**Hand-over after the visit: home monitoring companion robot**

The customer runs a home-care and security service. It lends equipment to subscribers who worry about an elderly parent, a child or a pet, and takes it back when the contract ends. They want a tabletop companion robot that turns and nods its head, shows eyes on a touch screen, hears where a voice comes from, talks, and sends pictures over Wi-Fi.

- 10,000 a year, renegotiated every year. A middle-priced product: it must look finished, but nobody pays for refinement they can't see.
- It stands loose on a shelf space 190 mm wide and deep and 230 mm high, and weighs at most 1.4 kg.
- From a table edge 0.7 m high, the camera must cover the full circle, the floor from 2 m away, and the face of an adult standing 1 m away. It needs its own light at night.
- Whatever way it faces, it must get a speaker into the picture within 13 s.
- A 2 N sideways push at the top must not tip it over.
- Children will put fingers in. No moving edge may press harder than 6 N.
- People will pick it up by the head or body. It must not come apart.
- It uses their stock adapter: 12 V, 3 A, barrel plug 5.5 x 2.1 mm with a grip up to 13 mm. Consumption is 5 W while watching with the light off.
- Living rooms, 5 to 35 °C, on day and night for five years, about 100 turns a day.
- Returned sets are opened and repaired with ordinary screwdrivers.

We have moulding, presses, machining and an assembly line. Castings, sheet work, springs, turned parts, rubber, circuit boards and finishing come from regular suppliers.

---

**1. What the robot has to see, and how far it must move**

I take a camera with a field of 58 x 45 degrees. Panning 170 degrees each way covers 170 + 29 = 199 degrees to each side, so the full circle is seen without endless rotation. Tilt runs from 5 degrees down to 35 up. With half the field added, the picture reaches from 27.5 degrees down to 57.5 up. The lens is about 0.88 m above the floor, so the floor comes into view at 0.88 / tan 27.5° = 1.7 m.

The longest turn is 340 degrees. At 30 degrees a second it takes 11.3 s.

**2. A ball in a collar on a bowl**

The fixed bowl holds power inlet and speaker. A collar pans on it, and a 140 mm ball head tilts in the collar. A fixed body with a fisheye camera would need no drives, but its eyes could not turn to anyone.

The tilt motor sits inside the ball. Right beneath it only 14 mm are free above the deck, and the motor measures 28 mm. Two uprights therefore rise from the turning deck through an opening in the ball's hidden underside.

**3. Carrying the turning part**

About 0.75 kg turns. One small ball bearing could carry it, but its play would grow about sixfold at the 80 mm rim. So I split the work:

- Three 683 bearings on steel pins carry a steel track at 60 mm radius and set the height.
- One 6804 bearing (20 x 32 x 7 mm) on a hollow post only centres the deck. Its outer ring slides 0.4 mm each way, so it never fights the rollers.
- When someone lifts the robot, the deck's 1.5 mm shoulder catches that ring from below, and the base hangs on it.

The chassis under the rollers is die-cast zinc. It gives firm pin seats and metal threads for the bowl's screws, and its plate alone puts about 0.18 kg low down.

**4. Two equal drives, weak on purpose**

Both axes use a 28 mm geared stepper, 12 V, 32:1. It gives 20 mN m at 90 degrees a second and 34 mN m at a crawl; the supplier's curve must confirm this. Steps are counted from a light barrier on each axis, so there is no encoder.

| | Pan | Tilt |
|---|---|---|
| Teeth, module 0.8 | 24 on 72, 3:1 | 16 on 80, 5:1 |
| Speed | 30 deg/s | 18 deg/s |
| Torque at speed (90 % mesh) | 0.05 N m | 0.09 N m, held to 0.06 |
| Torque at a crawl | 0.09 N m | 0.15 N m, held to 0.105 |

- Pan: 0.75 kg at about 60 mm is 0.0027 kg m². Reaching 0.52 rad/s in 0.1 s takes 0.014 N m. Roller and harness drag have the rest.
- Tilt: the driver holds this motor to 70 % of its current, for the fingers' sake (section 6). The 0.06 N m left at speed holds the 0.34 kg head with its centre of mass 18 mm off the axis. The main board lies 14 mm behind the axis to offset the display, and I reckon on less than 0.045 N m, but the nod may have to be slower.

A motor straight on the pan axis would need no gears, but it would block the harness. The pan motor rides on the deck, as its driver does. In the bowl, its four wires would have to cross the turning joint.

**5. Crossing the joints with cable**

Only four cores cross the pan axis: supply and speaker. They lie in a flat coil of 3.5 turns above the speaker, wind like a clock spring, and rise through the post. About 0.6 m is free, so the turn spreads to 170 / 0.6 = 283 degrees a metre. A slip ring would allow endless turning, which nobody asked for. The way through chassis, gear and post, 5.4 x 11 mm, lets the finished 4.5 x 9.8 mm plug through.

The head harness climbs the left upright and bows over the tilt axis. P-clips hold both harnesses at each end of the moving length.

**6. Fingers, gaps and the collar**

The waist gap is 1.2 mm, with the deck's rim as a lip behind it. The ball runs 1.5 mm from its socket. Through 2 mm a small thin coin could slip down behind the head, where the socket is notched for the uprights, short the driver board and start a fire: curved as the gap is, a US dime of 17.9 x 1.35 mm needs 1.9 mm.

The chin still passes the collar's front edge, and a finger fits there. At a crawl and full current the drive would give 0.15 N m, and the head's imbalance can add 0.045. In the middle the lever is about 50 mm, which would make 3.9 N. Toward the sides of the collar's front opening, where the gap is still about 8 mm, the lever is only about 27 mm, which would make 7 N. So the driver holds the tilt motor to 70 % of its current. That leaves (0.7 x 0.15 + 0.045) / 0.027 = 5.6 N toward the sides and 3 N in the middle. Both torques are estimates, so the force must be measured before the robot is released. Above 6 N, the current must fall further or the opening's sides be closed to fingers. The pan drive makes only 0.09 / 0.082 = 1.1 N at the collar's edge.

**7. Light and heat in a closed head**

Two 2 W white LEDs run at about 1 W each in two ear tubes, 85.6 mm apart and clear of the display. Both sit on a 1.5 mm black anodised aluminium plate behind the display. A thermistor dims them when the head passes 55 °C.

**8. Materials and processes at 10,000 a year**

- Bowl, collar and head shells: white ABS, injection moulded. The head shells are drawn along the face's axis and need no slides. The collar's three microphone ports are drilled in a jig, which saves three slides.
- Deck and head frame: moulded PC-ABS. The deck's bearing seat is bored afterwards, because a moulded one would not be round enough.
- Uprights and post: glass-filled nylon. One upright mould serves both sides.
- Gear, sector, flag and bushes: acetal. Pinions: nylon, so unlike plastics run together.
- Track ring, retainer, lamp plate and heat sink: stamped.
- Pads, gaskets, coil liner and felt: die-cut.
- Pivots: cold-headed stainless steel.
- Slider, speaker box and camera ring: moulded ABS. Face and ear lenses: moulded PC. Microphone boots: pressed silicone.
- Boards: FR4, machine-placed.

Bought: steppers, bearings, pins, light barriers, camera, 3.5 inch display and touch panel, 40 mm speaker, microphones, motion sensor, antenna, switch, power socket, connectors, the brass spacer between the uprights, clips and screws.

**9. Order of assembly**

1. Fit lenses, touch panel, display, call microphone and antenna to the front shell.
2. Screw sector, flag, camera and lamp plate to the head frame. Fit bushes, tilt motor and light barrier to the uprights, pin both to the frame and join them with the spacer.
3. Add front shell, main board, heat sink and rear shell.
4. Build the deck with track, bearing, motor, sensors and driver board. Screw post, gear and chassis together through it.
5. Lower the head into the collar, plug in its leads, and raise the deck. Ramps catch the uprights' feet from 3.5 mm off.
6. Screw deck to collar and uprights through holes in the chassis. Clamp the harness.
7. Fit speaker, inlet board and slider in the bowl, plug in, screw the bowl on, and stick the pads over its screws.

For service, first park the body 15 degrees off centre: only there do the holes in the chassis line up with all the deck's screws. Then peel the pads and undo four M3 screws. Once it is out of the collar, the head opens by six screws in wells.

Both pinions slide over their shafts and grip only the last millimetre. I reckon the grip at 6 MPa: on 14 mm² with a friction of 0.3 it holds 25 N, which a hand pulls off. Pressed on along all 6 mm, they would hold about 150 N and need a puller. Their flanges keep them on if the grip slackens. The lamp boards are bonded to their plate, so the plate is stocked complete with its lamps.

**10. Check against the brief**

| Target | Verdict |
|---|---|
| 190 x 190 x 230 mm | Met by the robot: 165 x 165 x 207 mm. That leaves 25 mm behind it for the adapter's plug, to be tested |
| 1.4 kg | Met: 1.2 kg |
| Full circle, floor at 2 m, face at 1 m | Met: 199 degrees each way, 1.7 m, 57.5 degrees up, which at 1 m reaches 0.9 + 1 x tan 57.5° = 2.5 m above the floor |
| Speaker in picture in 13 s | To be tested: 11.3 s for the longest turn, if the supplier's curve bears out the motor's speed |
| 2 N push at the top | Met: 11.8 N x 47 mm / 207 mm = 2.7 N between two pads. With the centre of mass 7 mm off the axis, which I reckon as the worst, 2.3 N are left |
| 6 N on fingers | To be tested: 3 N in the middle of the collar's front and 5.6 N toward the sides, with the tilt motor at 70 % of its current and both torques estimated |
| Lifted by head or body | To be tested: the deck's shoulder holds the base, but lifting by the head strains the tilt gears, whose load must first be worked out |
| Own light at night | To be tested: two LEDs at about 1 W each |
| Adapter | Met: 13.5 mm port for the 13 mm grip, and at most 1.1 A of its 3 A |
| 5 W while watching | To be tested: processor, display, camera and motion sensor take 2 W, before radio, backlight and losses. The moving pan motor adds 2.9 W and the tilt motor 0.7² x 2.9 = 1.4 W, so turning exceeds 5 W for some seconds, and nodding may. The customer has yet to say whether the limit covers moving; if so, the pan motor's current must fall |
| 5 to 35 °C | To be tested: I estimate the lamp plate at 51 °C in a 25 °C room, so 61 °C in one of 35 °C, and the light is likely to dim. Unless the dimmed light is enough, the plate needs more surface |
| Five years, about 180,000 turns | To be tested, the coiled harness first |
| Ordinary screwdrivers | Met for the shells, the three large boards, the lamps and the motors, as long as the pan drive can still park the body; if it can't, the post's three screws must be undone from below and the chassis taken off first. The lamps are replaced with their plate. The motors' pinions come off by hand, but for the tilt motor the uprights must be parted too |
| Middle price | Not costed: parts and assembly need quotes, and the moulds a payback within the one year that is sure |
| Locates voices, talks, touch screen, Wi-Fi | To be tested: microphones, speaker, touch panel and antenna are drawn, but not shown are how exactly a voice is located, loudness, touch through the 2 mm lens and radio range |

Weak spots, of which I accept all but the first:

- Neither axis has a slip clutch, so forcing the head by hand can damage the gears. This stays open: if the tilt teeth or the motor's gearbox can't bear a lift by the head, the tilt needs a clutch.
- Between two rollers the upper body is supported only 30 mm from the axis. A push at the top of more than 7.4 N x 30 / 157 = 1.4 N rocks it by about 1 mm at the rim, until the bearing catches it.
- Display and touch panel are bonded to the face and are replaced with it.
- The pads must be renewed after each opening.

design.py (build123d, millimetres) builds the pieces and their assembly, and ends with product, the parts list, where each made piece names the folder of its shop programs. Its other words: bodies: what moves as one, the first standing still; joins: how the copies of a body hold; joints: a tree, each at 0 in the pose drawn; holds_by: the pair that keeps a setting, or hand, or load; stops: copies that meet at the end of a range; couples: gears, screws, belts and cables; cables: drawn only; order: each copy with the way it comes from, and how far; show: about six seconds of the product at work; yearly: how many are made in a year; spec: the ratings, loads, sizes and flows of such a product; drives: what moves each axis; tools: tool points with their payload. Part 1 of 3:

FILE: design.py
"""Tabletop monitoring robot: a fixed bowl, a collar that pans and a ball head that tilts."""

import math

from build123d import *


# Axes. Base and collar pieces have their origin on the table, on the pan axis. Head pieces have
# theirs at the ball's centre, with Z through the face and Y toward the crown.
PAN_POSE, TILT_POSE = -15, 30
PAN_LIMIT, TILT_DOWN, TILT_UP = 170, -5, 35
BALL_Z = 137

# Moulding and fastening
DRAFT = 0.75
PLATE = 2.5
RIB = 1.5
LEAD = 0.3  # lead-in chamfer
ROOT = 0.5  # blend at the foot of ribs and bosses
PRESS, MOULDED_PRESS, KNURLED_PRESS = 0.04, 0.1, 0.08
PLAY = 0.2  # between moulded faces that slip together
BIG, SMALL = 2.9, 2.2  # thread-forming screws
M3, M3_CORE, M3_L = 3, 2.5, 10  # machine screws, where the thread is in metal
PILOT = {BIG: 2.3, SMALL: 1.7}
CLEAR = {BIG: 3.2, SMALL: 2.5, M3: 3.4}
BOSS = {BIG: 6.4, SMALL: 4.8}
WELL_D, WELL_TUBE_D, WELL_CUP = 6.4, 9.4, 1.2
PEG_D, PEG_H = 3, 2
BOARD_T = 1.6

# Bowl
BOWL_ARC_R, BOWL_ARC_AT, BOWL_WALL = 70.5, (12, 58.8), 2.2
BOWL_BOTTOM, BOWL_FLOOR, BOWL_TOP = 0.4, 2.8, 57.6
VENT_Z, VENT_HALF, VENT_X = (2.4, 6), (20, 22.5), 46
PAD_R, PAD_HALF, PAD_T = (31.5, 49.5), 29, 1
WINDOW, SLIDER, SLIDER_Z, SLIDER_PROUD = (41, 5.3), (32, 3.4), 39.2, 0.4
SLIDER_TRAVEL, SLIDER_FLANGE, SLIDER_INSET = 4, (48, 7), (1.1, 2.4)
BOWL_SCREW_R, BOWL_JOINT_Z = 39, 29
JACK_Y, JACK_Z, JACK_PORT_D, JACK_BODY = 74.5, 41.5, 13.5, (9, 14.4, 11)  # 5.5 x 2.1 barrel plug with a grip of up to 13

# Inside the bowl
SPEAKER_D, SPEAKER_Z, SPEAKER_RIM, SPEAKER_H = 40, 8, 2.5, 15
BOX_Z, BOX_TOP, BOX_WALL, BOX_BORE, BOX_SCREW_R = 11.5, 27, 2, 34, 27
BOX_ANGLE, BOX_NOTCH, FOAM_T = 315, (1.8, 2.7), 1.5
INLET_Z, INLET_R, INLET_SPAN = 33.4, (48, 73.5), (-11, 100)
INLET_SCREW_R, INLET_SCREW_ANGLES = 65, (14, 46, 75)
SWITCH_X, SWITCH_BODY, LEVER, LEVER_TIP = 68, (6.6, 12.7, 7), 2.4, 77
JACK_PINS, POWER_PIN_D = [(x, JACK_Y - y) for x, y in ((0, 13.7), (0, 7.7), (-4.7, 10.7))], 1.6
SWITCH_PINS = [(SWITCH_X, 4.7 * k) for k in (-1, 0, 1)]
CHASSIS_Z, CHASSIS_WALL, CHASSIS_R, CHASSIS_CORE_R, CHASSIS_RIB_H, CAST_DRAFT = 39.5, 2, 71, 47, 3.5, 2
CHASSIS_NOTCHES, CHASSIS_RIM_SPAN = ((-14, 19), (41, 103)), (105, 344)
CHASSIS_TOP = CHASSIS_Z + CHASSIS_WALL
ACCESS_D, CAST_CORE, TAP_DEPTH = 7, (1.9, 7.5), 10.5
HARNESS_D, HARNESS_Z, RISER = 2.6, (29.5, 64), (-2, 3)
COIL_R, COIL_ANGLE, COIL_TURNS, COIL_LINER, COIL_LINER_T = 32.5, 135, 3.5, (8, 67), 0.5
CLAMP_BORE, CLAMP_T, CLAMP_W, CLAMP_REACH = 2.4, 0.8, 6.4, 6.2  # 3/32 inch P-clip, which squeezes a harness by 0.2
CLAMP_H = CLAMP_BORE / 2 + CLAMP_T

# Pan joint
MODULE, BACKLASH = 0.8, 0.16
PAN_TEETH, PAN_PINION_TEETH, PINION_W, GEAR_W = 72, 24, 6, 7
PAN_CENTRES = MODULE * (PAN_TEETH + PAN_PINION_TEETH) / 2 + 0.1  # opened, so that moulded teeth never bind
GEAR_WEB, GEAR_PEG_R, GEAR_PEG_ANGLES = 2, 18, (0, 150)
BEARING_BORE, BEARING_OD, BEARING_W, INNER_RING_OD, SHOULDER_D = 20, 32, 7, 23.8, 28.6  # 6804
SEAT_STOCK, SEAT_PLAY, RELIEF = 0.3, 0.01, (0.2, 0.8, 1.4)  # both seats are turned after moulding
SLIDING_PLAY, END_FLOAT = 0.04, 0.4  # the rollers alone set the deck's height: the bearing centres it, and its outer ring slides this far each way
DECK_Z, DECK_RIM_R, DECK_RIM_Z, DECK_KNEE_Z = 50.5, 80, 60, 56
DECK_TOP = DECK_Z + PLATE
BEARING_Z = DECK_TOP - BEARING_W
SHOULDER_Z, RETAINER_Z = BEARING_Z - END_FLOAT, DECK_TOP + END_FLOAT
DECK_BOTTOM = SHOULDER_Z - 1.5
POST_Z, POST_TOP, POST_FLANGE_D = CHASSIS_TOP + GEAR_WEB + PLAY, 61, 23.4
POST_SCREW_R, POST_KEY = 7.3, 3
CABLE_HOLE_D, PLUG_WAY, PLUG_WAY_X, SLEEVE_T = 8, (5.4, 11), -1.5, 0.7  # passes a PHR-4 plug, 4.5 x 9.8
FLAG_R, FLAG_T, FLAG_SPAN = 25.5, 1.5, 175
RETAINER_T, RETAINER_D, RETAINER_SCREW_R, RETAINER_ANGLE = 1, 36.6, 20.8, 90
TRACK_R, TRACK_RING, TRACK_T = 60, (57.6, 65.4), 1
ROLLER_D, ROLLER_W, ROLLER_HUB_D = 7, 3, 4.3  # 683 ball bearings
ROLLER_ANGLE, FORK_T, PIN_D, PIN_L, PIN_SEAT_D = 30, 3.3, 3, 10, 2.98
ROLLER_Z = DECK_Z - TRACK_T - ROLLER_D / 2
ROLLER_BOSS_D, FORK_WINDOW = 4.6, (2.2, 5.4)  # the pin presses a roller's inner ring against the boss, and its outer ring stays free
STOP_R, STOP_ANGLE, STOP_HALF = (67, 70), 210, 4
PAN_MOTOR_ANGLE, PAN_HOME_ANGLE, PAN_HOME_R = 315, 150, 34.6

# 28 mm geared stepper and light barrier
MOTOR_D, MOTOR_L, MOTOR_OFFSET, MOTOR_LUGS, MOTOR_LUG_T, MOTOR_HOLE_D = 28, 19, 8, 35, 1, 4.2
MOTOR_BOSS_D, SHAFT_D, SHAFT_L, SHAFT_FLATS, FLATS_L = 9, 5, 10, 3, 6
PINION_GRIP, PINION_SLIP = 1, 0.06  # the pinions slide over their shafts and grip only the last millimetre, so that a hand pulls them off
MOTOR_COVER, MOTOR_LEAD_Z = 17, 10
# Bipolar at 120 mA a phase, the motor has twice the torque of the unipolar 28BYJ-48, which pays for the 32:1 gearbox in place of 64:1.
# Its shaft gives 34 mNm at a crawl, and 20 mNm at 90 degrees a second: 512 half steps a second, under the pull-in rate of 600.
MOTOR_TORQUE, MOTOR_PEAK, MOTOR_SPEED, MESH_EFFICIENCY = 0.02, 0.034, 90, 0.9
BARRIER_W, BARRIER_H, BARRIER_GAP, BARRIER_TAB_T = 7, 13, (5, 10), 1
BARRIER_BACK, BARRIER_THROAT, BARRIER_MOUTH, BARRIER_LEAD = 3.6, 6.6, 15.6, (-5.1, 3.5, 9)
BARRIER_PEG_AT, BARRIER_PEG_D = 11, 2

# Collar
COLLAR_ARC = ((82.5, 58.8), (79.8, 99), (75.2, 140))
COLLAR_Z, COLLAR_TOP = COLLAR_ARC[0][1], COLLAR_ARC[2][1]
SOCKET_R, SCOOP_R, SHOULDER_R, COLLAR_EDGE_R = 71.5, 56, 10, 1.2  # the socket's gap of 1.5 keeps out a US dime, which needs 1.9
MIC_Z, MIC_PORT_D, MIC_ANGLES = 64.4, 6, (330, 210, 90)
COLLAR_ROOM_ARC = ((80.3, 58.8), (77.65, 99), (74.5, 130))
COLLAR_WALL, LINER_WALL, LINER_NOTCH, COLLAR_LEAD = 2.2, 2.1, (48, 51), 0.6
LINER_MOUTH_R, LINER_LIP_R, LINER_LIP_GAP = 33.5, 36, 1.3  # a lip that stays behind the chin and keeps coins out
COLLAR_SCREW_R, COLLAR_SCREW_ANGLE, COLLAR_JOINT_Z = 54, 30, 66
MIC_MOUTH_R, MIC_MOUTH_D, MESH_T = 82.9, 8, 1.5

# On the deck
MIC_D, MIC_L, BOOT_D, BOOT_L, BOOT_FRONT, BOOT_AT, BOOT_SQUEEZE = 6, 2.7, 8.4, 4.2, 0.9, 76, 0.5
MESH_AT = BOOT_AT + BOOT_L + 0.2
RADAR, RADAR_Y = (24, 2.6, 24), -69
DRIVER_Z, DRIVER_R, DRIVER_ANGLE, DRIVER_HALF = 56, (29, 69.5), 210, 48
DRIVER_SCREWS = ((65.5, -43.5), (65.5, 43.5), (33.5, 0))
DECK_CLAMP_R, DECK_CLAMP_ANGLE = 30.5, 262
RAMP_REACH, RAMP_H, RAMP_PLAY, RAMP_X = 3.5, 8, 0.3, 19

# Tilt joint. The uprights' sizes are (back, up) from the tilt axis.
TILT_TEETH, TILT_PINION_TEETH, SECTOR_W, SECTOR_SPAN = 80, 16, 5, (-10, 4)
TILT_CENTRES = MODULE * (TILT_TEETH + TILT_PINION_TEETH) / 2 + 0.2  # opened for the bushes' play too
TILT_MOTOR_ANGLE, TILT_CLAMP_ANGLE = 280, 29
UPRIGHT_X, UPRIGHT_W, UPRIGHT_RIM, UPRIGHT_HUB_D = 12.5, 8.5, 2, 16
UPRIGHT_FOOT = DECK_TOP - BALL_Z
UPRIGHT_OUTLINE = ((-7.9, 0), (-14.2, -52.5), (7.2, -59), (8.4, -68), (24, -73), (24, UPRIGHT_FOOT - 5), (48, UPRIGHT_FOOT - 5), (48, -76), (35, -54), (7, 3.5))
UPRIGHT_SCREWS, UPRIGHT_PEG, UPRIGHT_RIBS = (29, 43), 36, (-20, -62)
TIE_AT, TIE_L, TIE_FLATS, TIE_THREAD_L = (36, -71.5), 30, 5.5, 9
PIVOT_D, PIVOT_HEAD, PIVOT_L, CLIP_D, CLIP_T = 8, (11, 1.5), 20, 7, 0.9
BUSH_D, BUSH_FLANGE, BUSH_PLAY = 10.5, (13, 1.2), 0.3
CHEEK_X, CHEEK_W, CHEEK_HUB_D, CHEEK_SCREWS, CHEEK_PEG = 22.5, 7, 13, (-16, 8), -8
VANE = ((-36, 19.5), (-39.8, 10))

# Head
BALL_R, FACE_Z, FACE_D, SEAM = 70, 42, 109, 0.2
EAR_XY, EAR_D, EAR_DRAFT, EAR_BLEND, EAR_LENS_D, EAR_SPOT_D = 42.8, 15.4, 2, 1.2, 9.6, 5
CAMERA_Y, CAMERA_RING_D, APERTURE_D = 42.6, 12, 4.5
HEAD_SCREW_R, HEAD_SCREWS, WELL_BLEND = 61, 6, 0.6
HEAD_WALL, LENS_T, LEDGE_Z, HEAD_JOINT_Z, LIP_H, LIP_T = 2.5, 2, 38, 8, 2, 0.9
HEAD_OPENING, EAR_BORE_D = (48, -22), 11.4
CALL_MIC_Y, CALL_SEAT_Z, CALL_PORT_D, CALL_DUCT, CALL_NOTCH = -51.2, 38.2, 6, (8.8, 8, 0.8), (7, 0.9)
LENS_Z = FACE_Z - LENS_T

# Inside the head
DISPLAY, DISPLAY_Y, TOUCH_T, LCD_T = (76.9, 63.9), -3.5, 1.1, 3.3  # 3.5 inch module
SPREADER, SPREADER_Z, SPREADER_T, SPREADER_SCREWS = (93, 66), 33, 1.5, (85, 24)
ARM_ROOT_X, TONGUE_R, TONGUE_W = 18, (55, 64), 5
FLEX_SLOT, FLEX_AT, CAMERA_FLEX_AT = (20, 3), (-17, 17), (7, 30.5)
LAMP_D, LAMP_T, LAMP_LEADS = 10.4, 1, 7.6
FRAME_Z, FRAME_R, FRAME_CHIN, FRAME_SCREW_R, FRAME_SCREW_ANGLES = 19.5, 56.5, -41, 56, (25, 155, 205, 335)
FRAME_TOP = FRAME_Z + PLATE
HEAD_HARNESS_X, HEAD_CLAMP_AT = -6.7, (-37, 14, 8)
CAMERA_Z, CAMERA_H, CAMERA_BOARD, CAMERA_SCREWS = 25, 13.2, (27, 15, 1.2), 21
MAIN, MAIN_Y, MAIN_Z, MAIN_PILOT_L = (92, 41), 25.5, -14, 8
MAIN_SCREWS = ((0, -16.5), (0, 16.5), (-41, 0), (41, 0))
CHIP, SINK_T, SINK_H, SINK_TOP, SINK_FOOT_W, THERMAL_PAD_T = (14, 1.6), 0.8, 3.2, (34, 21), 9, 2
ANTENNA_Z, ANTENNA_HALF = (10, 18), 13

# Keyed 2 mm sockets (JST PH): pins and place on each board
PH_PITCH, PH_DEPTH, PH_H, PLUG_SEAT, PLUG_TOP = 2, 4.5, 6, 1.2, 8
SOCKET_RING_R = 65
DRIVER_SOCKETS = {"head": (6, -32), "tilt motor": (5, -18.5), "tilt home": (3, -8), "rear mic": (2, 0),
                  "left mic": (2, 7), "right mic": (2, 14), "radar": (3, 22), "pan motor": (5, 32.5)}
DRIVER_HOME_SOCKET, DRIVER_SUPPLY_SOCKET = (47, -41), (44, 32)
INLET_SOCKET_R, INLET_SOCKETS = 56, {"harness": (4, 54), "speaker": (2, 68)}
MAIN_SOCKETS = {"head": (6, 36, -16.5), "left lamp": (2, 37, 8), "right lamp": (2, -37, 8), "call mic": (2, -39, -16.5)}
MAIN_FLEX = {"display": (-FLEX_AT[0], 15.5), "camera": (-15.5, 15.5)}
MAIN_RADIO, RADIO_COAX = (-27.5, -4), (-33.4, -8.5)
SPEAKER_LEAD_ANGLE = INLET_SOCKETS["speaker"][1]

UP = (Align.CENTER, Align.CENTER, Align.MIN)
DOWN = (Align.CENTER, Align.CENTER, Align.MAX)


def polar(radius, degrees):
    return radius * math.cos(math.radians(degrees)), radius * math.sin(math.radians(degrees))


def lean(height, degrees=DRAFT):
    return abs(height) * math.tan(math.radians(degrees))


def leg(hypotenuse, other):
    return math.sqrt(max(hypotenuse**2 - other**2, 0))


def turned(*corners):
    """A solid of revolution about Z through (radius, height) corners."""
    with BuildPart() as solid:
        with BuildSketch(Plane.XZ):
            with BuildLine():
                Polyline(*corners, close=True)
            make_face()
        revolve(axis=Axis.Z)
    return solid.part


def barrel(radius_at, low, high):
    """A solid of revolution between two heights, its flank one arc."""
    flank = [(radius_at(z), z) for z in (low, (low + high) / 2, high)]
    with BuildPart() as solid:
        with BuildSketch(Plane.XZ):
            with BuildLine():
                ThreePointArc(*flank)
                Polyline(*dict.fromkeys([flank[2], (0, high), (0, low), flank[0]]))
            make_face()
        revolve(axis=Axis.Z)
    return solid.part


def ball(radius, low, high):
    return barrel(lambda z: leg(radius, z), low, high)


def peg(d, tip, root, draft=DRAFT):
    """A boss or core pin along Z, d across at its tip and wider toward its root."""
    return turned((0, tip), (d / 2, tip), (d / 2 + lean(root - tip, draft), root), (0, root))


def bore(d, mouth, end):
    """A straight hole along Z with a lead-in at its mouth."""
    return turned((0, mouth), (d / 2 + LEAD, mouth), (d / 2, mouth + math.copysign(LEAD, end - mouth)), (d / 2, end), (0, end))


def pilot(screw, mouth, end):
    """The cored hole for a thread-forming screw, with a lead-in and the least draft."""
    r = PILOT[screw] / 2 + 0.04
    return turned((0, mouth), (r + LEAD, mouth), (r, mouth + math.copysign(LEAD, end - mouth)), (r - lean(end - mouth, 0.55), end), (0, end))


def dowel(foot, way=1):
    """A moulded locating peg with a chamfered tip."""
    tip = foot + way * PEG_H
    return turned((0, foot), (PEG_D / 2, foot), (PEG_D / 2, tip - way * LEAD), (PEG_D / 2 - LEAD, tip), (0, tip))


def drafted(sketch, root, tip, angle=DRAFT):
    """A sketch raised from the height root to the height tip, narrowing by the draft angle."""
    way = (0, 0, math.copysign(1, tip - root))
    with BuildPart() as solid:
        extrude(Pos(0, 0, root) * sketch, amount=abs(tip - root), dir=way)
        if angle:
            draft(solid.faces().filter_by(lambda face: abs(face.normal_at().Z) < 0.01), Plane((0, 0, root), z_dir=way), angle)
    return solid.part


def feet(part, height, inner=0, outer=200):
    """The inside corners that lie in the level plane at this height, between two radii."""
    level = [edge for edge in part.edges() if all(abs((edge @ t).Z - height) < 0.001 for t in (0, 0.5, 1))]
    return [edge for edge in level if inner < math.hypot((edge @ 0).X, (edge @ 0).Y) < outer and edge.is_interior]


def oblong(length, width, x=0, y=0, corner=0):
    with BuildSketch() as outline:
        with Locations((x, y)):
            RectangleRounded(length, width, corner) if corner else Rectangle(length, width)
    return outline.sketch


def outline(corners, radius=0):
    with BuildSketch() as shape:
        with BuildLine():
            Polyline(*corners, close=True)
        make_face()
        if radius:
            fillet(shape.vertices(), radius)
    return shape.sketch


def arc_strip(inner, outer, start, end, corner=0):
    """The part of a ring between two angles."""
    with BuildSketch() as strip:
        with BuildLine():
            for radius in (inner, outer):
                ThreePointArc(*(polar(radius, angle) for angle in (start, (start + end) / 2, end)))
            for angle in (start, end):
                Line(polar(inner, angle), polar(outer, angle))
        make_face()
        if corner:
            fillet(strip.vertices(), corner)
    return strip.sketch


def well_tube(joint, root):
    """The tube of a screw well; its end cups the boss that it is screwed to."""
    return peg(WELL_TUBE_D, joint + WELL_CUP, root, 1)


def well_pin(joint, root):
    """Half-way through a well's wall and floor, where the two halves of a mould meet."""
    return peg((WELL_D + WELL_TUBE_D) / 2, joint - PLATE / 2, root, 1)


def well_bore(joint, mouth):
    """The well, the screw's hole through its floor, and the cup above."""
    seat, cup = joint - PLATE, BOSS[BIG] / 2 + PLAY
    return turned((0, mouth), (WELL_D / 2 + lean(seat - mouth, 1), mouth), (WELL_D / 2, seat), (CLEAR[BIG] / 2, seat),
                  (CLEAR[BIG] / 2, joint), (cup, joint), (cup + LEAD, joint + WELL_CUP), (0, joint + WELL_CUP))


def teeth(count, span=None, inner=0):
    """Involute teeth of 20 degrees, one centred on +X; span gives the first and last tooth of a sector."""
    pitch = MODULE * count / 2
    base, root, tip = pitch * math.cos(math.radians(20)), pitch - 1.25 * MODULE, pitch + MODULE
    involute = lambda r: math.degrees(leg(r, base) / base - math.acos(min(base / r, 1)))
    half = lambda r: 90 / count - math.degrees(BACKLASH / 4 / pitch) + involute(pitch) - involute(r)
    start, step = max(base, root), 360 / count
    first, last = span or (0, count - 1)
    with BuildSketch() as wheel:
        with BuildLine():
            for k in range(first, last + 1):
                for side in (-1, 1):
                    ThreePointArc(*(polar(r, k * step + side * half(r)) for r in (start, pitch, tip)))
                    if start > root:
                        Line(*(polar(r, k * step + side * half(start)) for r in (root, start)))
                Line(*(polar(tip, k * step + side * half(tip)) for side in (-1, 1)))
                if not span or k < last:
                    Line(polar(root, k * step + half(start)), polar(root, (k + 1) * step - half(start)))
            if span:
                ends = first * step - half(start), last * step + half(start)
                ThreePointArc(*(polar(inner, angle) for angle in (ends[0], sum(ends) / 2, ends[1])))
                for angle in ends:
                    Line(polar(inner, angle), polar(root, angle))
        make_face()
    return wheel.sketch


def around(radius, count, start=0):
    return [polar(radius, start + 360 * k / count) for k in range(count)]


# ---------------------------------------------------------------- base

BOWL_SCREWS = around(BOWL_SCREW_R, 4)
BOX_SCREWS = around(BOX_SCREW_R, 2, BOX_ANGLE)
INLET_SCREWS = [polar(INLET_SCREW_R, angle) for angle in INLET_SCREW_ANGLES]
POST_SCREWS = around(POST_SCREW_R, 3, 60)
GEAR_PEGS = [polar(GEAR_PEG_R, angle) for angle in GEAR_PEG_ANGLES]
ROLLER_ANGLES = [ROLLER_ANGLE + 120 * k for k in range(3)]
COLLAR_SCREWS = around(COLLAR_SCREW_R, 3, COLLAR_SCREW_ANGLE)
UPRIGHT_MID = UPRIGHT_X + UPRIGHT_W / 2
FOOT_SCREWS = [(side * UPRIGHT_MID, y) for side in (1, -1) for y in UPRIGHT_SCREWS]
BASE_CLAMP = Rot(0, 0, COIL_ANGLE) * Pos(COIL_R + CLAMP_REACH, 0, HARNESS_Z[0] + 0.5 + CLAMP_H) * Rot(180, 0, 0)
CHASSIS_TAPS = [*((x, y, BOWL_JOINT_Z) for x, y in BOWL_SCREWS), tuple(BASE_CLAMP.position)]


def bowl_radius(z, inset=0):
    return BOWL_ARC_AT[0] + leg(BOWL_ARC_R - inset, BOWL_ARC_AT[1] - z)


def bowl_body(inset, low, high):
    return barrel(lambda z: bowl_radius(z, inset), low, high)


def bowl_ports(reach=90):
    """The two sound slots, the slider's window and the jack's port, each along the way that it is drawn out."""
    slot = outline([(-VENT_HALF[0], VENT_Z[0]), (VENT_HALF[0], VENT_Z[0]), (VENT_HALF[1], VENT_Z[1]), (-VENT_HALF[1], VENT_Z[1])])
    vent = Plane.YZ * drafted(slot, VENT_X, reach, -DRAFT)
    window = Plane.YZ * drafted(oblong(*WINDOW, y=SLIDER_Z, corner=1.5), CHASSIS_R, reach, -DRAFT)
    jack = Pos(0, 0, JACK_Z) * Rot(-90, 0, 0) * peg(JACK_PORT_D, CHASSIS_R, reach)
    return vent, Rot(0, 0, 180) * vent, window, jack


def make_bowl():
    with BuildPart() as room:
        add(bowl_body(BOWL_WALL, BOWL_FLOOR, BOWL_TOP + 1))
        with Locations(*INLET_SCREWS):
            add(peg(BOSS[BIG], INLET_Z, 0), mode=Mode.SUBTRACT)
        with Locations(*BOX_SCREWS):
            add(peg(BOSS[BIG], BOX_Z, 0), mode=Mode.SUBTRACT)
        with Locations(*BOWL_SCREWS):
            add(well_tube(BOWL_JOINT_Z, 0), mode=Mode.SUBTRACT)
        with PolarLocations(SPEAKER_D / 2 - 2, 4):  # the speaker's seat
            add(drafted(oblong(4, RIB + 0.2), BOWL_FLOOR - 1, SPEAKER_Z), mode=Mode.SUBTRACT)
    with BuildPart() as bowl:
        add(bowl_body(0, BOWL_BOTTOM, BOWL_TOP))
        add(room.part, mode=Mode.SUBTRACT)
        with BuildSketch():  # recesses for the pads
            with PolarLocations(0, 4):
                add(arc_strip(PAD_R[0] - 0.2, PAD_R[1] + 0.2, -PAD_HALF - 0.3, PAD_HALF + 0.3, 2))
        extrude(amount=PAD_T, mode=Mode.SUBTRACT)
        with Locations(*BOWL_SCREWS):
            add(well_bore(BOWL_JOINT_Z, 0), mode=Mode.SUBTRACT)
        with Locations(*INLET_SCREWS):
            add(pilot(BIG, INLET_Z, INLET_Z - 15), mode=Mode.SUBTRACT)
        with Locations(*BOX_SCREWS):
            add(pilot(BIG, BOX_Z, BOWL_FLOOR), mode=Mode.SUBTRACT)
        fillet(feet(bowl.part, BOWL_FLOOR, outer=VENT_X - 1), ROOT)
        add(bowl_ports(), mode=Mode.SUBTRACT)
    return bowl.part


def make_foot_pad():
    with BuildPart() as pad:
        extrude(arc_strip(*PAD_R, -PAD_HALF, PAD_HALF, 2), amount=PAD_T, dir=(0, 0, 1))
    return pad.part


def make_slider():
    """The power slider, drawn at mid-travel; it bottoms on the switch's lever, and its flange closes the window from behind."""
    front, back = (BOWL_WALL + inset for inset in SLIDER_INSET)
    socket_x = SWITCH_X + SWITCH_BODY[0] / 2 + 0.7
    with BuildPart() as flange:
        add(Plane.YZ * drafted(oblong(*SLIDER_FLANGE, y=SLIDER_Z, corner=1), 80, 60, 0))
        add(bowl_body(front, 30, 50), mode=Mode.INTERSECT)
        add(bowl_body(back, 29, 51), mode=Mode.SUBTRACT)
    with BuildPart() as bar:
        add(Plane.YZ * drafted(oblong(SLIDER[0] + 0.2, SLIDER[1] + 0.2, y=SLIDER_Z, corner=1.1), 70, 84))
        add(bowl_body(-SLIDER_PROUD, 30, 50), mode=Mode.INTERSECT)
        add(bowl_body(front + 0.5, 29, 51), mode=Mode.SUBTRACT)
    with BuildPart() as stem:
        add(Plane.YZ * drafted(oblong(LEVER + 2.6, LEVER + 2.6, y=SLIDER_Z), 78, socket_x))
        add(bowl_body(back - 0.5, 30, 50), mode=Mode.INTERSECT)
    with BuildPart() as slider:
        add([flange.part, bar.part, stem.part])
        with Locations((socket_x, 0, SLIDER_Z)):
            Box(LEVER_TIP - socket_x, LEVER - MOULDED_PRESS, LEVER - MOULDED_PRESS, align=(Align.MIN, Align.CENTER, Align.CENTER), mode=Mode.SUBTRACT)
    return slider.part


def box_notch():
    """The way out for the speaker's lead: open to the box's mouth, so that the lead is laid in with its plug on, and sealed with a drop of adhesive."""
    width, height = BOX_NOTCH
    return Rot(0, 0, SPEAKER_LEAD_ANGLE - BOX_ANGLE) * drafted(oblong(8, width + 0.2, x=SPEAKER_D / 2), SPEAKER_Z, BOX_Z + height, 1)


def make_speaker_box():
    with BuildPart() as box:
        with BuildSketch(Plane.XY.offset(BOX_Z)):
            Circle(SPEAKER_D / 2 + 2)
            SlotCenterToCenter(2 * BOX_SCREW_R, 8)
            with GridLocations(2 * BOX_SCREW_R, 0, 2, 1):
                Circle(CLEAR[BIG] / 2, mode=Mode.SUBTRACT)
        extrude(amount=BOX_WALL)
        rim = SPEAKER_D / 2 + 0.2  # the skirt centres the speaker
        add(turned((rim, BOX_Z), (rim + 1.8, BOX_Z), (rim + 1.8, SPEAKER_Z + 1), (rim + LEAD, SPEAKER_Z + 1)))
        add(peg(BOX_BORE + 2 * BOX_WALL, BOX_TOP, BOX_Z + BOX_WALL, 1))
        add(peg(BOX_BORE, BOX_TOP - BOX_WALL, BOX_Z, 1), mode=Mode.SUBTRACT)
        fillet([*feet(box.part, BOX_Z + BOX_WALL), *feet(box.part, BOX_TOP - BOX_WALL)], ROOT)
        add(box_notch(), mode=Mode.SUBTRACT)
    return box.part


def make_speaker_gasket():
    with BuildPart() as gasket:
        with BuildSketch():
            Circle(SPEAKER_D / 2)
            Circle(BOX_BORE / 2 - 0.2, mode=Mode.SUBTRACT)
        extrude(amount=FOAM_T)
    return gasket.part


def make_coil_liner():
    """A slippery floor on the speaker box, on which the pan harness's coil winds and unwinds."""
    with BuildPart() as liner:
        with BuildSketch():
            Circle(COIL_LINER[1] / 2)
            Circle(COIL_LINER[0] / 2, mode=Mode.SUBTRACT)
        extrude(amount=COIL_LINER_T)
    return liner.part


def make_inlet_board():
    with BuildPart() as board:
        with BuildSketch():
            add(arc_strip(*INLET_R, *INLET_SPAN, 2))
            with Locations(*INLET_SCREWS):
                Circle(CLEAR[BIG] / 2, mode=Mode.SUBTRACT)
            with Locations(*JACK_PINS, *SWITCH_PINS):
                Circle(POWER_PIN_D / 2, mode=Mode.SUBTRACT)
        extrude(amount=BOARD_T, dir=(0, 0, 1))
    return board.part


def cable_way(grow=0):
    """The pan harness's passage: round for the cable, and drawn out between the post's screws for its plug."""
    with BuildSketch() as passage:
        Circle(CABLE_HOLE_D / 2 + grow)
        add(oblong(PLUG_WAY[0] + 2 * grow, PLUG_WAY[1] + 2 * grow, x=PLUG_WAY_X, corner=1.2 + grow))
    return passage.sketch


def fork_windows():
    """Under each roller the lower die reaches up through the plate, and forms the underside of the fork's boss."""
    cheek_r = TRACK_R - PIN_L / 2 + FORK_T - lean(ROLLER_Z - CHASSIS_TOP, CAST_DRAFT)
    window = drafted(oblong(*FORK_WINDOW, x=cheek_r + FORK_WINDOW[0] / 2), ROLLER_Z, CHASSIS_Z - CHASSIS_RIB_H - 1, -2 * CAST_DRAFT)
    return [Rot(0, 0, angle) * window for angle in ROLLER_ANGLES]


def chassis_casting():
    """The die-cast chassis, before its bosses are tapped and the rollers' pin seats are reamed."""
    rib = lambda sketch, height: drafted(sketch, CHASSIS_Z, CHASSIS_Z - height, CAST_DRAFT)
    with BuildSketch() as plate:
        Circle(CHASSIS_R)
        for span in CHASSIS_NOTCHES:  # room for the switch, the jack and the sockets
            add(arc_strip(CHASSIS_CORE_R, CHASSIS_R + 10, *span, 3), mode=Mode.SUBTRACT)
        with Locations(Rot(0, 0, PAN_POSE)):  # the driver's ways to the screws of the collar and the uprights
            with Locations(*COLLAR_SCREWS, *FOOT_SCREWS):
                Circle(ACCESS_D / 2, mode=Mode.SUBTRACT)
        fillet([v for v in plate.vertices() if v.Y > 0 and abs(math.hypot(v.X, v.Y) - CHASSIS_CORE_R) < 0.01 and v in plate.vertices(Select.LAST)], 1)
    with BuildPart() as casting:
        add(drafted(plate.sketch, CHASSIS_Z, CHASSIS_TOP, 2 * CAST_DRAFT))
        split(bisect_by=Plane.YZ.offset(0.7 - CHASSIS_R), keep=Keep.TOP)  # a flat for the gate
        add(drafted(cable_way(SLEEVE_T + 0.05), CHASSIS_Z, CHASSIS_TOP, -2 * CAST_DRAFT), mode=Mode.SUBTRACT)
        with Locations(*POST_SCREWS):
            add(peg(CLEAR[SMALL] - 0.1, CHASSIS_Z, CHASSIS_TOP, 2 * CAST_DRAFT), mode=Mode.SUBTRACT)
        add(rib(arc_strip(CHASSIS_R - 2.6, CHASSIS_R - 0.8, *CHASSIS_RIM_SPAN), 5))
        for angle, end in [*((angle, CHASSIS_R - 1.7) for angle in (*ROLLER_ANGLES, STOP_ANGLE, 330, 120)), *((90 * k, BOWL_SCREW_R) for k in range(3))]:
            add(Rot(0, 0, angle) * rib(oblong(end - 13, RIB + 0.2, x=(end + 13) / 2), CHASSIS_RIB_H))
        for side in (-1, 1):  # the first roller stands on a tongue between the notches
            add(Rot(0, 0, ROLLER_ANGLE) * rib(oblong(31, RIB + 0.2, x=53.5, y=5 * side), CHASSIS_RIB_H))
        for x, y, tip in CHASSIS_TAPS:  # bosses, each with a cored lead for the drill
            add(Pos(x, y) * peg(BOSS[BIG] - 0.2, tip, CHASSIS_Z, 1.5))
            add(Pos(x, y) * peg(CAST_CORE[0], min(tip + CAST_CORE[1], CHASSIS_Z - 1), tip, CAST_DRAFT), mode=Mode.SUBTRACT)
        with Locations(*GEAR_PEGS):
            add(peg(PEG_D - 0.3, CHASSIS_TOP + PEG_H, CHASSIS_TOP, 2 * CAST_DRAFT))
        with PolarLocations(TRACK_R, 3, ROLLER_ANGLE):  # roller forks
            with GridLocations(PIN_L - FORK_T, 0, 2, 1):
                add(drafted(oblong(FORK_T, 7.6), CHASSIS_TOP, ROLLER_Z + 2.9, CAST_DRAFT))
        add(drafted(arc_strip(*STOP_R, STOP_ANGLE - STOP_HALF, STOP_ANGLE + STOP_HALF), CHASSIS_TOP, DECK_Z - 0.7, CAST_DRAFT))
        fillet([*feet(casting.part, CHASSIS_Z), *feet(casting.part, CHASSIS_TOP, CHASSIS_CORE_R)], ROOT)
        add(fork_windows(), mode=Mode.SUBTRACT)
        with PolarLocations(TRACK_R, 3, ROLLER_ANGLE):  # a boss on each inner cheek
            add(Pos(0, 0, ROLLER_Z) * Rot(0, 90, 0) * peg(ROLLER_BOSS_D, -ROLLER_W / 2, -PIN_L / 2 + FORK_T / 2, 0))
    return casting.part


def make_chassis():
    with BuildPart() as chassis:
        add(chassis_casting())
        with PolarLocations(TRACK_R, 3, ROLLER_ANGLE):
            add(Pos(0, 0, ROLLER_Z) * Rot(0, 90, 0) * bore(PIN_SEAT_D, PIN_L / 2, -PIN_L / 2 - 1), mode=Mode.SUBTRACT)
        for x, y, tip in CHASSIS_TAPS:
            add([Pos(x, y) * bore(M3, tip, tip + TAP_DEPTH), Pos(x, y) * peg(M3_CORE, tip, CHASSIS_TOP, 0)], mode=Mode.SUBTRACT)
    return chassis.part


def make_pan_gear():
    """The fixed wheel; its hub carries the bearing's inner ring and keys the post, and its sleeve lines the chassis for the harness."""
    hub, rim = BEARING_Z - CHASSIS_TOP, MODULE * PAN_TEETH / 2 - 3.3
    with BuildPart() as gear:
        extrude(teeth(PAN_TEETH), amount=GEAR_W, dir=(0, 0, 1))
        add(peg(2 * rim, GEAR_WEB, GEAR_W, 1), mode=Mode.SUBTRACT)
        add(peg(POST_FLANGE_D, hub, GEAR_WEB))
        fillet(feet(gear.part, GEAR_WEB), ROOT)
        add(bore(BEARING_BORE + PLAY, hub, GEAR_WEB), mode=Mode.SUBTRACT)
        with Locations((BEARING_BORE / 2 - 0.7, 0, GEAR_WEB)):
            Box(2.6, POST_KEY - 0.1, 2, align=UP)
        with BuildSketch():
            add(cable_way())
            with Locations(*POST_SCREWS):
                Circle(CLEAR[SMALL] / 2)
            with Locations(*GEAR_PEGS):
                Circle((PEG_D + 0.3) / 2)
        extrude(amount=GEAR_WEB, mode=Mode.SUBTRACT)
        with BuildSketch():
            add(cable_way(SLEEVE_T))
            add(cable_way(), mode=Mode.SUBTRACT)
        extrude(amount=-CHASSIS_WALL - LEAD)
    return gear.part


def post_keyway():
    return drafted(oblong(6, POST_KEY + 0.1, x=BEARING_BORE / 2), POST_Z, POST_Z + 2.2, 1)


def post_blank():
    """The hollow fixed post as moulded. It carries the pan's home flag, which shades the barrier over one half of the range."""
    stock, flange, inside = BEARING_BORE / 2 + SEAT_STOCK, POST_FLANGE_D / 2, BEARING_BORE / 2 - 2
    with BuildPart() as post:
        add(turned((inside, POST_Z), (stock - 0.1, POST_Z), (stock, DECK_TOP - SEAT_STOCK), (flange, DECK_TOP - SEAT_STOCK), (flange + 0.1, POST_TOP - FLAG_T),
                   (flange + 0.1, POST_TOP), (inside + 1.8, POST_TOP), (inside + 1.6, DECK_TOP + 2), (inside + 0.15, DECK_TOP + 2)))
        with Locations(*POST_SCREWS):
            add(peg(BOSS[SMALL] - 0.2, DECK_TOP, POST_Z))
            add(pilot(SMALL, POST_Z, DECK_TOP - 1.5), mode=Mode.SUBTRACT)
        add(post_keyway(), mode=Mode.SUBTRACT)
        with BuildSketch(Plane.XY.offset(POST_TOP - FLAG_T)):
            add(arc_strip(flange - 1, FLAG_R, PAN_HOME_ANGLE, PAN_HOME_ANGLE + FLAG_SPAN))
        extrude(amount=FLAG_T, dir=(0, 0, 1))
    return post.part


def bearing_seat(radius, mouth, shoulder, metal):
    """A turned seat from its lead-in to the relief at its shoulder; metal is 1 for a bore and -1 for a shaft."""
    (deep, flat, ramp), back = RELIEF, math.copysign(1, mouth - shoulder)
    return [(radius + metal * ROOT, mouth), (radius, mouth - back * ROOT), (radius, shoulder + back * ramp),
            (radius + metal * deep, shoulder + back * flat), (radius + metal * deep, shoulder)]


POST_SEAT = bearing_seat((BEARING_BORE - SEAT_PLAY) / 2, POST_Z, DECK_TOP, -1)


def make_post():
    """Its foot stands clear of the gear's web, so that its screws clamp the bearing's inner ring."""
    with BuildPart() as post:
        add(post_blank())
        add(turned(*POST_SEAT, (POST_FLANGE_D, DECK_TOP), (POST_FLANGE_D, POST_Z)), mode=Mode.SUBTRACT)
    return post.part


# ---------------------------------------------------------------- collar

RETAINER_SCREWS = around(RETAINER_SCREW_R, 3, RETAINER_ANGLE)
DRIVER_HOLES = [polar(radius, DRIVER_ANGLE + angle) for radius, angle in DRIVER_SCREWS]
DECK_CLAMP_AT = Rot(0, 0, DECK_CLAMP_ANGLE) * Pos(DECK_CLAMP_R, CLAMP_REACH, HARNESS_Z[1] - CLAMP_H) * Rot(0, 0, 90)
PAN_MOTOR_AT = Rot(0, 0, PAN_MOTOR_ANGLE) * Pos(PAN_CENTRES, 0, DECK_TOP)
MOTOR_HOLES = [(MOTOR_OFFSET, side * MOTOR_LUGS / 2) for side in (-1, 1)]
PAN_MOTOR_SCREWS = [tuple((PAN_MOTOR_AT * Pos(*hole)).position)[:2] for hole in MOTOR_HOLES]
RADIAL = [Rot(0, 0, angle) * Pos(0, 0, MIC_Z) * Rot(0, 90, 0) for angle in MIC_ANGLES]


def scoop(grow=0):
    """What the scoop and the level rim take from the collar; grow gives the inside of that wall."""
    top, radius = COLLAR_TOP - grow, SCOOP_R + grow
    with BuildPart() as cut:
        with BuildSketch(Plane.XZ) as trough:
            with Locations((0, COLLAR_TOP)):
                Circle(radius)
            add(oblong(200, 70, y=top + 35))
            fillet([v for v in trough.vertices() if abs(v.X) < radius + 1 and abs(v.Y - top) < 0.1], SHOULDER_R - grow)
        extrude(amount=100)
        with Locations((0, 50, top)):
            Box(200, 100, 70, align=UP)
    return cut.part


def collar_room(grow=0):
    """The hollow between the outer wall, the socket and the scoop's shelf; grow takes it into those walls."""
    wall = [(r + grow, z) for r, z in COLLAR_ROOM_ARC]
    liner, top = SOCKET_R + LINER_WALL - grow, wall[2][1]
    mouth = (LINER_LIP_R, BALL_Z - leg(liner, LINER_LIP_R))
    with BuildPart() as room:
        with BuildSketch(Plane.XZ):
            with BuildLine():
                ThreePointArc(*wall)
                ridge = Line(wall[2], (leg(liner, BALL_Z - top), top))
                RadiusArc(ridge @ 1, mouth, liner)
                Polyline(mouth, (0, mouth[1]), (0, COLLAR_Z), wall[0])
            make_face()
        revolve(axis=Axis.Z)
        add(scoop(COLLAR_WALL - grow), mode=Mode.SUBTRACT)
    return room.part


def liner_notch():
    """Where the uprights pass the socket."""
    return drafted(oblong(LINER_NOTCH[0], 40, y=LINER_NOTCH[1] - 20, corner=3), COLLAR_JOINT_Z, 100, -2)


def collar_blank():
    """The collar before the microphones' ports are drilled."""
    outer = Edge.make_three_point_arc(*COLLAR_ARC)
    over = outer.position_at(1) + outer.tangent_at(1) * 3
    throat, mouth = polar(SOCKET_R, -2), (LINER_LIP_R, BALL_Z - leg(SOCKET_R, LINER_LIP_R))
    lip = [(r, BALL_Z - leg(BALL_R + LINER_LIP_GAP, r)) for r in (LINER_LIP_R - 0.1, LINER_MOUTH_R)]
    with BuildPart() as collar:
        with BuildSketch(Plane.XZ):
            with BuildLine():
                ThreePointArc(*COLLAR_ARC[:2], over)
                socket = Polyline(over, (throat[0] + lean(over.Y - BALL_Z - throat[1], 2), over.Y), (throat[0], BALL_Z + throat[1]))
                RadiusArc(socket @ 1, mouth, SOCKET_R)
                Polyline(mouth, *lip, (LINER_MOUTH_R, COLLAR_Z), COLLAR_ARC[0])
            make_face()
        revolve(axis=Axis.Z)
        add(scoop(), mode=Mode.SUBTRACT)
        brim = collar.edges(Select.LAST).filter_by(lambda edge: edge.geom_type != GeomType.LINE and edge.center().Z > COLLAR_TOP - SCOOP_R - 1)
        fillet([edge for edge in brim if abs(edge.position_at(0.5).Y) > 1], COLLAR_EDGE_R)
        add(collar_room(), mode=Mode.SUBTRACT)
        add(liner_notch(), mode=Mode.SUBTRACT)
        add(peg(2 * (COLLAR_ROOM_ARC[0][0] - COLLAR_LEAD), COLLAR_Z + 4 * COLLAR_LEAD, COLLAR_Z, 26), mode=Mode.SUBTRACT)  # leads the deck and the boots in
        with BuildPart(mode=Mode.PRIVATE) as bosses:
            with Locations(*COLLAR_SCREWS):
                add(peg(BOSS[BIG], COLLAR_JOINT_Z, 100))
            add(drafted(oblong(12, RIB, y=RADAR_Y), 90, DECK_TOP + RADAR[2] + 0.5))  # keeps the motion sensor down
            add(Pos(0, 0, BALL_Z) * ball(SOCKET_R + 0.8, -SOCKET_R + 2, 0), mode=Mode.SUBTRACT)
            add(scoop(1), mode=Mode.SUBTRACT)
        add(bosses.part)
        with Locations(*COLLAR_SCREWS):
            add(pilot(BIG, COLLAR_JOINT_Z, COLLAR_TOP - SCOOP_R - COLLAR_WALL), mode=Mode.SUBTRACT)
    return collar.part


def make_collar():
    with BuildPart() as collar:
        add(collar_blank())
        with Locations(*(place * Pos(0, 0, MIC_MOUTH_R) for place in RADIAL)):
            CounterSinkHole(MIC_PORT_D / 2, MIC_MOUTH_D / 2, depth=4, counter_sink_angle=90)
    return collar.part


def make_mic_mesh():
    with BuildPart() as mesh:
        Cylinder(MIC_PORT_D / 2 - 0.03, MESH_T, align=UP)
    return mesh.part


def make_mic_boot():
    with BuildPart() as boot:
        grip, face = MIC_D / 2 - 0.1, BOOT_L - BOOT_FRONT
        add(turned((grip + LEAD, 0), (BOOT_D / 2, 0), (BOOT_D / 2, BOOT_L - LEAD), (BOOT_D / 2 - LEAD, BOOT_L), (2, BOOT_L), (2, face), (grip, face), (grip, LEAD)))
    return boot.part


DECK_SEAT = bearing_seat((BEARING_OD + SLIDING_PLAY) / 2, RETAINER_Z, SHOULDER_Z, 1)
RIM_MIDDLE = ((DECK_RIM_R - 3.4, DECK_Z + PLATE / 2), (DECK_RIM_R - 1.8, DECK_KNEE_Z), (DECK_RIM_R - 1.6, BOWL_TOP), (DECK_RIM_R - 0.7, DECK_RIM_Z - 0.5))


def ramp():
    """A rib that funnels an upright's foot onto its peg; the foot's face is at x = 0."""
    top = (RAMP_PLAY + RAMP_REACH, DECK_TOP + RAMP_H)
    with BuildPart() as rib:
        add(drafted(oblong(RAMP_REACH + 1, RIB + 0.2, x=RAMP_PLAY + (RAMP_REACH + 1) / 2), DECK_TOP, top[1]))
        extrude(Plane.XZ * outline([(RAMP_PLAY, DECK_TOP + PEG_H + 1), top, (0, top[1])]), amount=RIB, both=True, mode=Mode.SUBTRACT)
    return rib.part


def deck_blank():
    """The turning platform as moulded. Its rim is the lip in the waist gap: it runs 1 mm inside the bowl and spreads into the collar."""
    stock, housing = BEARING_OD / 2 - SEAT_STOCK, BEARING_OD / 2 + 2.2
    with BuildPart() as deck:
        add(turned((SHOULDER_D / 2, DECK_BOTTOM), (housing, DECK_BOTTOM), (housing + 0.1, DECK_Z), (DECK_RIM_R - 2.8, DECK_Z), (DECK_RIM_R - 0.9, DECK_KNEE_Z),
                   (DECK_RIM_R - 0.8, BOWL_TOP + 0.4), (DECK_RIM_R, DECK_RIM_Z - 0.5), (DECK_RIM_R - 0.4, DECK_RIM_Z), (DECK_RIM_R - 2.2, DECK_RIM_Z),
                   (DECK_RIM_R - 2.8, DECK_KNEE_Z + 0.4), (DECK_RIM_R - 4, DECK_TOP), (housing + END_FLOAT, DECK_TOP), (housing, RETAINER_Z), (stock + 0.1, RETAINER_Z),
                   (stock, SHOULDER_Z + SEAT_STOCK), (SHOULDER_D / 2, SHOULDER_Z + SEAT_STOCK)))
        with Locations(*RETAINER_SCREWS):
            add([peg(BOSS[SMALL] + 0.8, BEARING_Z, DECK_Z), peg(BOSS[SMALL] + 1.6, RETAINER_Z, DECK_TOP, 30)])
            add(pilot(SMALL, RETAINER_Z, BEARING_Z), mode=Mode.SUBTRACT)
        with Locations(*PAN_MOTOR_SCREWS, polar(PAN_HOME_R, PAN_HOME_ANGLE)):
            add(peg(BOSS[BIG], DECK_BOTTOM, DECK_Z))
            add(pilot(BIG, DECK_TOP, DECK_BOTTOM), mode=Mode.SUBTRACT)
        with Locations(polar(PAN_HOME_R - BARRIER_PEG_AT, PAN_HOME_ANGLE)):
            add(bore(BARRIER_PEG_D + PLAY, DECK_TOP, DECK_Z), mode=Mode.SUBTRACT)
        with Locations(polar(PAN_CENTRES, PAN_MOTOR_ANGLE)):
            add(bore(MOTOR_BOSS_D + PLAY, DECK_TOP, DECK_Z), mode=Mode.SUBTRACT)
        with Locations(*DRIVER_HOLES):
            add(peg(BOSS[SMALL], DRIVER_Z, DECK_TOP))
            add(pilot(SMALL, DRIVER_Z, DECK_Z), mode=Mode.SUBTRACT)
        with Locations(*COLLAR_SCREWS):
            add(well_tube(COLLAR_JOINT_Z, DECK_TOP))
            add(well_bore(COLLAR_JOINT_Z, DECK_Z), mode=Mode.SUBTRACT)
        with Locations(*FOOT_SCREWS):
            add(bore(CLEAR[BIG], DECK_TOP, DECK_Z), mode=Mode.SUBTRACT)
        with Locations((UPRIGHT_MID, UPRIGHT_PEG), (-UPRIGHT_MID, UPRIGHT_PEG)):
            add(dowel(DECK_TOP))
        front, back = (y for y, z in UPRIGHT_OUTLINE if z < UPRIGHT_FOOT)
        for side in (-1, 1):  # ribs beside the uprights' feet, and ramps all round them
            add(drafted(oblong(RIB + 0.3, 48, x=side * (UPRIGHT_X + UPRIGHT_W + 1.4), y=45), DECK_TOP, DECK_TOP + PEG_H + 0.5))
            with Locations(*(Pos(side * (UPRIGHT_X + UPRIGHT_W), y) * Rot(0, 0, 90 - 90 * side) for y in UPRIGHT_SCREWS),
                           Pos(side * RAMP_X, front) * Rot(0, 0, -90), Pos(side * RAMP_X, back) * Rot(0, 0, 90)):
                add(ramp())
        *clamp, clamp_z = DECK_CLAMP_AT.position
        with Locations(tuple(clamp)):
            add(peg(BOSS[BIG], clamp_z, DECK_TOP))
            add(pilot(BIG, clamp_z, DECK_TOP - 1), mode=Mode.SUBTRACT)
        inner, outer, wall, back, front = BOOT_D / 2 - 0.2, BOOT_D / 2 + 1.7, BOOT_AT + BOOT_SQUEEZE, BOOT_AT - 1.5, DECK_RIM_R - 1
        cradle = outline([(back, -outer), (front, -outer), (front, -inner), (wall, -inner), (wall, inner), (front, inner), (front, outer), (back, outer)])
        with BuildPart(mode=Mode.PRIVATE) as holder:  # presses a microphone's boot on the collar, and is slotted for its lead
            add(drafted(cradle, DECK_TOP - 0.5, MIC_Z + 3.5))
            add(drafted(oblong(6, 2.6, x=back), MIC_Z + 4, MIC_Z - 1.5), mode=Mode.SUBTRACT)
            add(turned((0, RIM_MIDDLE[0][1]), *RIM_MIDDLE, (DECK_RIM_R, 70), (0, 70)), mode=Mode.INTERSECT)
        for angle in MIC_ANGLES:
            add(Rot(0, 0, angle) * holder.part)
        with BuildPart(mode=Mode.PRIVATE) as guide:  # a groove for each edge of the motion sensor
            add(drafted(oblong(4.5, RADAR[1] + 3.8, x=RADAR[0] / 2 - 0.25, y=RADAR_Y), DECK_TOP, DECK_TOP + 10))
            add(drafted(oblong(RADAR[0] + 0.4, RADAR[1] + 0.4, y=RADAR_Y), DECK_TOP + 10, DECK_TOP), mode=Mode.SUBTRACT)
        add([guide.part, mirror(guide.part, Plane.YZ, mode=Mode.PRIVATE)])
        with PolarLocations(0, 3, 90):  # these centre the track
            add(drafted(arc_strip(TRACK_RING[0] - 1.8, TRACK_RING[0] - 0.3, -20, 20), DECK_Z, DECK_Z - 0.8, 10))
        add(drafted(arc_strip(*STOP_R, STOP_ANGLE - 180 - STOP_HALF, STOP_ANGLE - 180 + STOP_HALF), DECK_Z, DECK_Z - 3))
        fillet(feet(deck.part, DECK_Z, outer=COLLAR_SCREW_R), ROOT)
    return deck.part

def make_deck():
    with BuildPart() as deck:
        add(deck_blank())
        add(turned(*DECK_SEAT, (0, SHOULDER_Z), (0, RETAINER_Z)), mode=Mode.SUBTRACT)
    return deck.part


def make_track():
    """A steel ring under the deck, for the rollers to run on."""
    with BuildPart() as track:
        with BuildSketch():
            Circle(TRACK_RING[1])
            Circle(TRACK_RING[0], mode=Mode.SUBTRACT)
        extrude(amount=TRACK_T)
    return track.part


def make_retainer():
    with BuildPart() as retainer:
        with BuildSketch() as plate:
            Circle(RETAINER_D / 2)
            with Locations(*RETAINER_SCREWS):
                Circle(3.6)
            fillet([v for v in plate.vertices() if abs(v.Y) > 0.1], 1.5)
            Circle(SHOULDER_D / 2, mode=Mode.SUBTRACT)
            with Locations(*RETAINER_SCREWS):
                Circle(CLEAR[SMALL] / 2, mode=Mode.SUBTRACT)
        extrude(amount=RETAINER_T)
    return retainer.part


def flatted(d, flats):
    with BuildSketch() as section:
        Circle(d / 2)
        Rectangle(flats, d + 1, mode=Mode.INTERSECT)
    return section.sketch


def flatted_seat(length):
    """The pinions' bore: it slides over the stepper's flatted shaft and grips only its end, entered from z = 0."""
    with BuildPart() as seat:
        extrude(flatted(SHAFT_D - PRESS, SHAFT_FLATS - PRESS), amount=length)
        extrude(flatted(SHAFT_D + PINION_SLIP, SHAFT_FLATS + PINION_SLIP), amount=length - PINION_GRIP)
        add(drafted(flatted(SHAFT_D + 0.5, SHAFT_FLATS + 0.5), 0, 0.5, 35))
    return seat.part


def make_pan_pinion():
    """The flats carry the torque; the flange lies over the gear's teeth, so the pinion can't leave its shaft."""
    with BuildPart() as pinion:
        extrude(teeth(PAN_PINION_TEETH), amount=PINION_W, dir=(0, 0, 1))
        add(peg(MODULE * PAN_PINION_TEETH + 2.6, -1, 0, 2))
        add([flatted_seat(PINION_W), peg(SHAFT_D + 0.6, 0, -1, 2)], mode=Mode.SUBTRACT)
        add(turned((4, PINION_W), (4.1, 1.2), (6.7, 1.2), (6.8, PINION_W)), mode=Mode.SUBTRACT)
    return pinion.part


TILT_HUB_L = CHEEK_X - 0.7 - (UPRIGHT_X + SHAFT_L - FLATS_L)


def make_tilt_pinion():
    """Its hub reaches through the upright's tray to the sector's plane, and its flange lies behind the sector's teeth."""
    with BuildPart() as pinion:
        with BuildSketch(Plane.XY.offset(TILT_HUB_L)):
            add(teeth(TILT_PINION_TEETH))
        extrude(amount=PINION_W, dir=(0, 0, 1))
        add([peg(8.6, 0, TILT_HUB_L), peg(MODULE * TILT_PINION_TEETH + 2.6, TILT_HUB_L - 1.3, TILT_HUB_L, 2)])
        add(flatted_seat(FLATS_L), mode=Mode.SUBTRACT)
        add(peg(SHAFT_D + 0.6, FLATS_L, TILT_HUB_L + PINION_W), mode=Mode.SUBTRACT)
    return pinion.part


def make_driver_board():
    with BuildPart() as board:
        with BuildSketch():
            add(arc_strip(*DRIVER_R, -DRIVER_HALF, DRIVER_HALF, 2))
            with Locations(*(polar(*hole) for hole in DRIVER_SCREWS)):
                Circle(CLEAR[SMALL] / 2, mode=Mode.SUBTRACT)
        extrude(amount=BOARD_T, dir=(0, 0, 1))
    return board.part


# ---------------------------------------------------------------- tilt joint

TILT_MOTOR_AT = Rot(0, 0, TILT_MOTOR_ANGLE) * Pos(TILT_CENTRES, 0, 0) * Rot(180, 0, 0)
TILT_MOTOR_SCREWS = [tuple((TILT_MOTOR_AT * Pos(*hole)).position)[:2] for hole in MOTOR_HOLES]
TILT_HOME_SCREW, TILT_CLAMP_SCREW = sorted(TILT_MOTOR_SCREWS)
TILT_HOME_ANGLE = math.degrees(math.atan2(*TILT_HOME_SCREW[::-1]))
TILT_HOME_PEG = polar(math.hypot(*TILT_HOME_SCREW) - BARRIER_PEG_AT, TILT_HOME_ANGLE)
TIE_BOSS_H = 2 * UPRIGHT_X + UPRIGHT_W - TIE_L
SECTOR_ANGLE = TILT_MOTOR_ANGLE - 90 + TILT_POSE


def foot_holes(screws, peg_at, foot, way, height):
    """Pilot holes and a peg's hole that enter a foot at y = foot and run the given way along Y."""
    place = lambda x: Pos(x, foot, height) * Rot(-90 * way, 0, 0)
    return [*(place(x) * pilot(BIG, 0, 9.5) for x in screws), place(peg_at) * bore(PEG_D + PLAY, 0, PEG_H + 1.5)]


def upright_holes():
    return foot_holes(UPRIGHT_SCREWS, UPRIGHT_PEG, UPRIGHT_FOOT, 1, UPRIGHT_W / 2)


def make_upright():
    """A ribbed tray, the same on both sides: the right one carries the tilt motor, the left one the light barrier and the harness's clamp.
    A spacer ties the two into one yoke, which the tilt gear holds still while it is lowered onto the deck."""
    with BuildSketch() as shape:
        add(outline(UPRIGHT_OUTLINE))
        fillet([v for v in shape.vertices() if v.Y < -1], 4)
    with BuildSketch() as inside:
        add(shape.sketch)
        offset(amount=-UPRIGHT_RIM)
    with BuildPart() as pocket:
        add(drafted(inside.sketch, UPRIGHT_W + 0.5, PLATE))
        add(peg(UPRIGHT_HUB_D - 1, UPRIGHT_W + 1, 0), mode=Mode.SUBTRACT)
        with Locations(*TILT_MOTOR_SCREWS):
            add(peg(BOSS[BIG] + 1.2, UPRIGHT_W + 1, 0), mode=Mode.SUBTRACT)
        add(Pos(*TIE_AT) * peg(BOSS[BIG], TIE_BOSS_H, 0), mode=Mode.SUBTRACT)
        for height in UPRIGHT_RIBS:
            add(drafted(oblong(90, RIB + 0.4, x=20, y=height), 0, UPRIGHT_W - 2.5), mode=Mode.SUBTRACT)
        add(drafted(oblong(40, 5.5, x=UPRIGHT_PEG, y=UPRIGHT_FOOT - 0.5), 0, UPRIGHT_W + 1), mode=Mode.SUBTRACT)
        for x in UPRIGHT_SCREWS:
            add(drafted(oblong(BOSS[BIG] + 0.4, 9, x=x, y=UPRIGHT_FOOT + 4.2), 0, UPRIGHT_W + 1), mode=Mode.SUBTRACT)
    with BuildPart() as upright:
        add([drafted(shape.sketch, 0, UPRIGHT_W), peg(UPRIGHT_HUB_D, UPRIGHT_W, 0)])
        add(pocket.part, mode=Mode.SUBTRACT)
        fillet(feet(upright.part, PLATE), ROOT)
        split(bisect_by=Plane.XZ.offset(-UPRIGHT_FOOT), keep=Keep.BOTTOM)
        add([bore(BUSH_D - MOULDED_PRESS, 0, UPRIGHT_W / 2), bore(BUSH_D - MOULDED_PRESS, UPRIGHT_W, UPRIGHT_W / 2)], mode=Mode.SUBTRACT)
        with Locations(*TILT_MOTOR_SCREWS):
            add(pilot(BIG, 0, UPRIGHT_W), mode=Mode.SUBTRACT)
        with Locations(polar(TILT_CENTRES, TILT_MOTOR_ANGLE)):
            add(bore(MOTOR_BOSS_D + PLAY, 0, PLATE), mode=Mode.SUBTRACT)
        with Locations(TIE_AT):
            add(bore(CLEAR[M3], 0, TIE_BOSS_H), mode=Mode.SUBTRACT)
        with Locations(TILT_HOME_PEG):
            add(bore(BARRIER_PEG_D + PLAY, 0, PLATE), mode=Mode.SUBTRACT)
        add(upright_holes(), mode=Mode.SUBTRACT)
    return upright.part


def make_bush():
    """Its flange is shut in between the upright and the cheek, and takes the head's side thrust."""
    inside, outside, flange, length = (PIVOT_D + BUSH_PLAY) / 2, BUSH_D / 2, BUSH_FLANGE[1], UPRIGHT_W - 1.5
    with BuildPart() as bush:
        add(turned((inside + LEAD, flange), (BUSH_FLANGE[0] / 2, flange), (BUSH_FLANGE[0] / 2, 0), (outside, 0), (outside, LEAD - length),
                   (outside - LEAD, -length), (inside, -length), (inside, flange - LEAD)))
    return bush.part
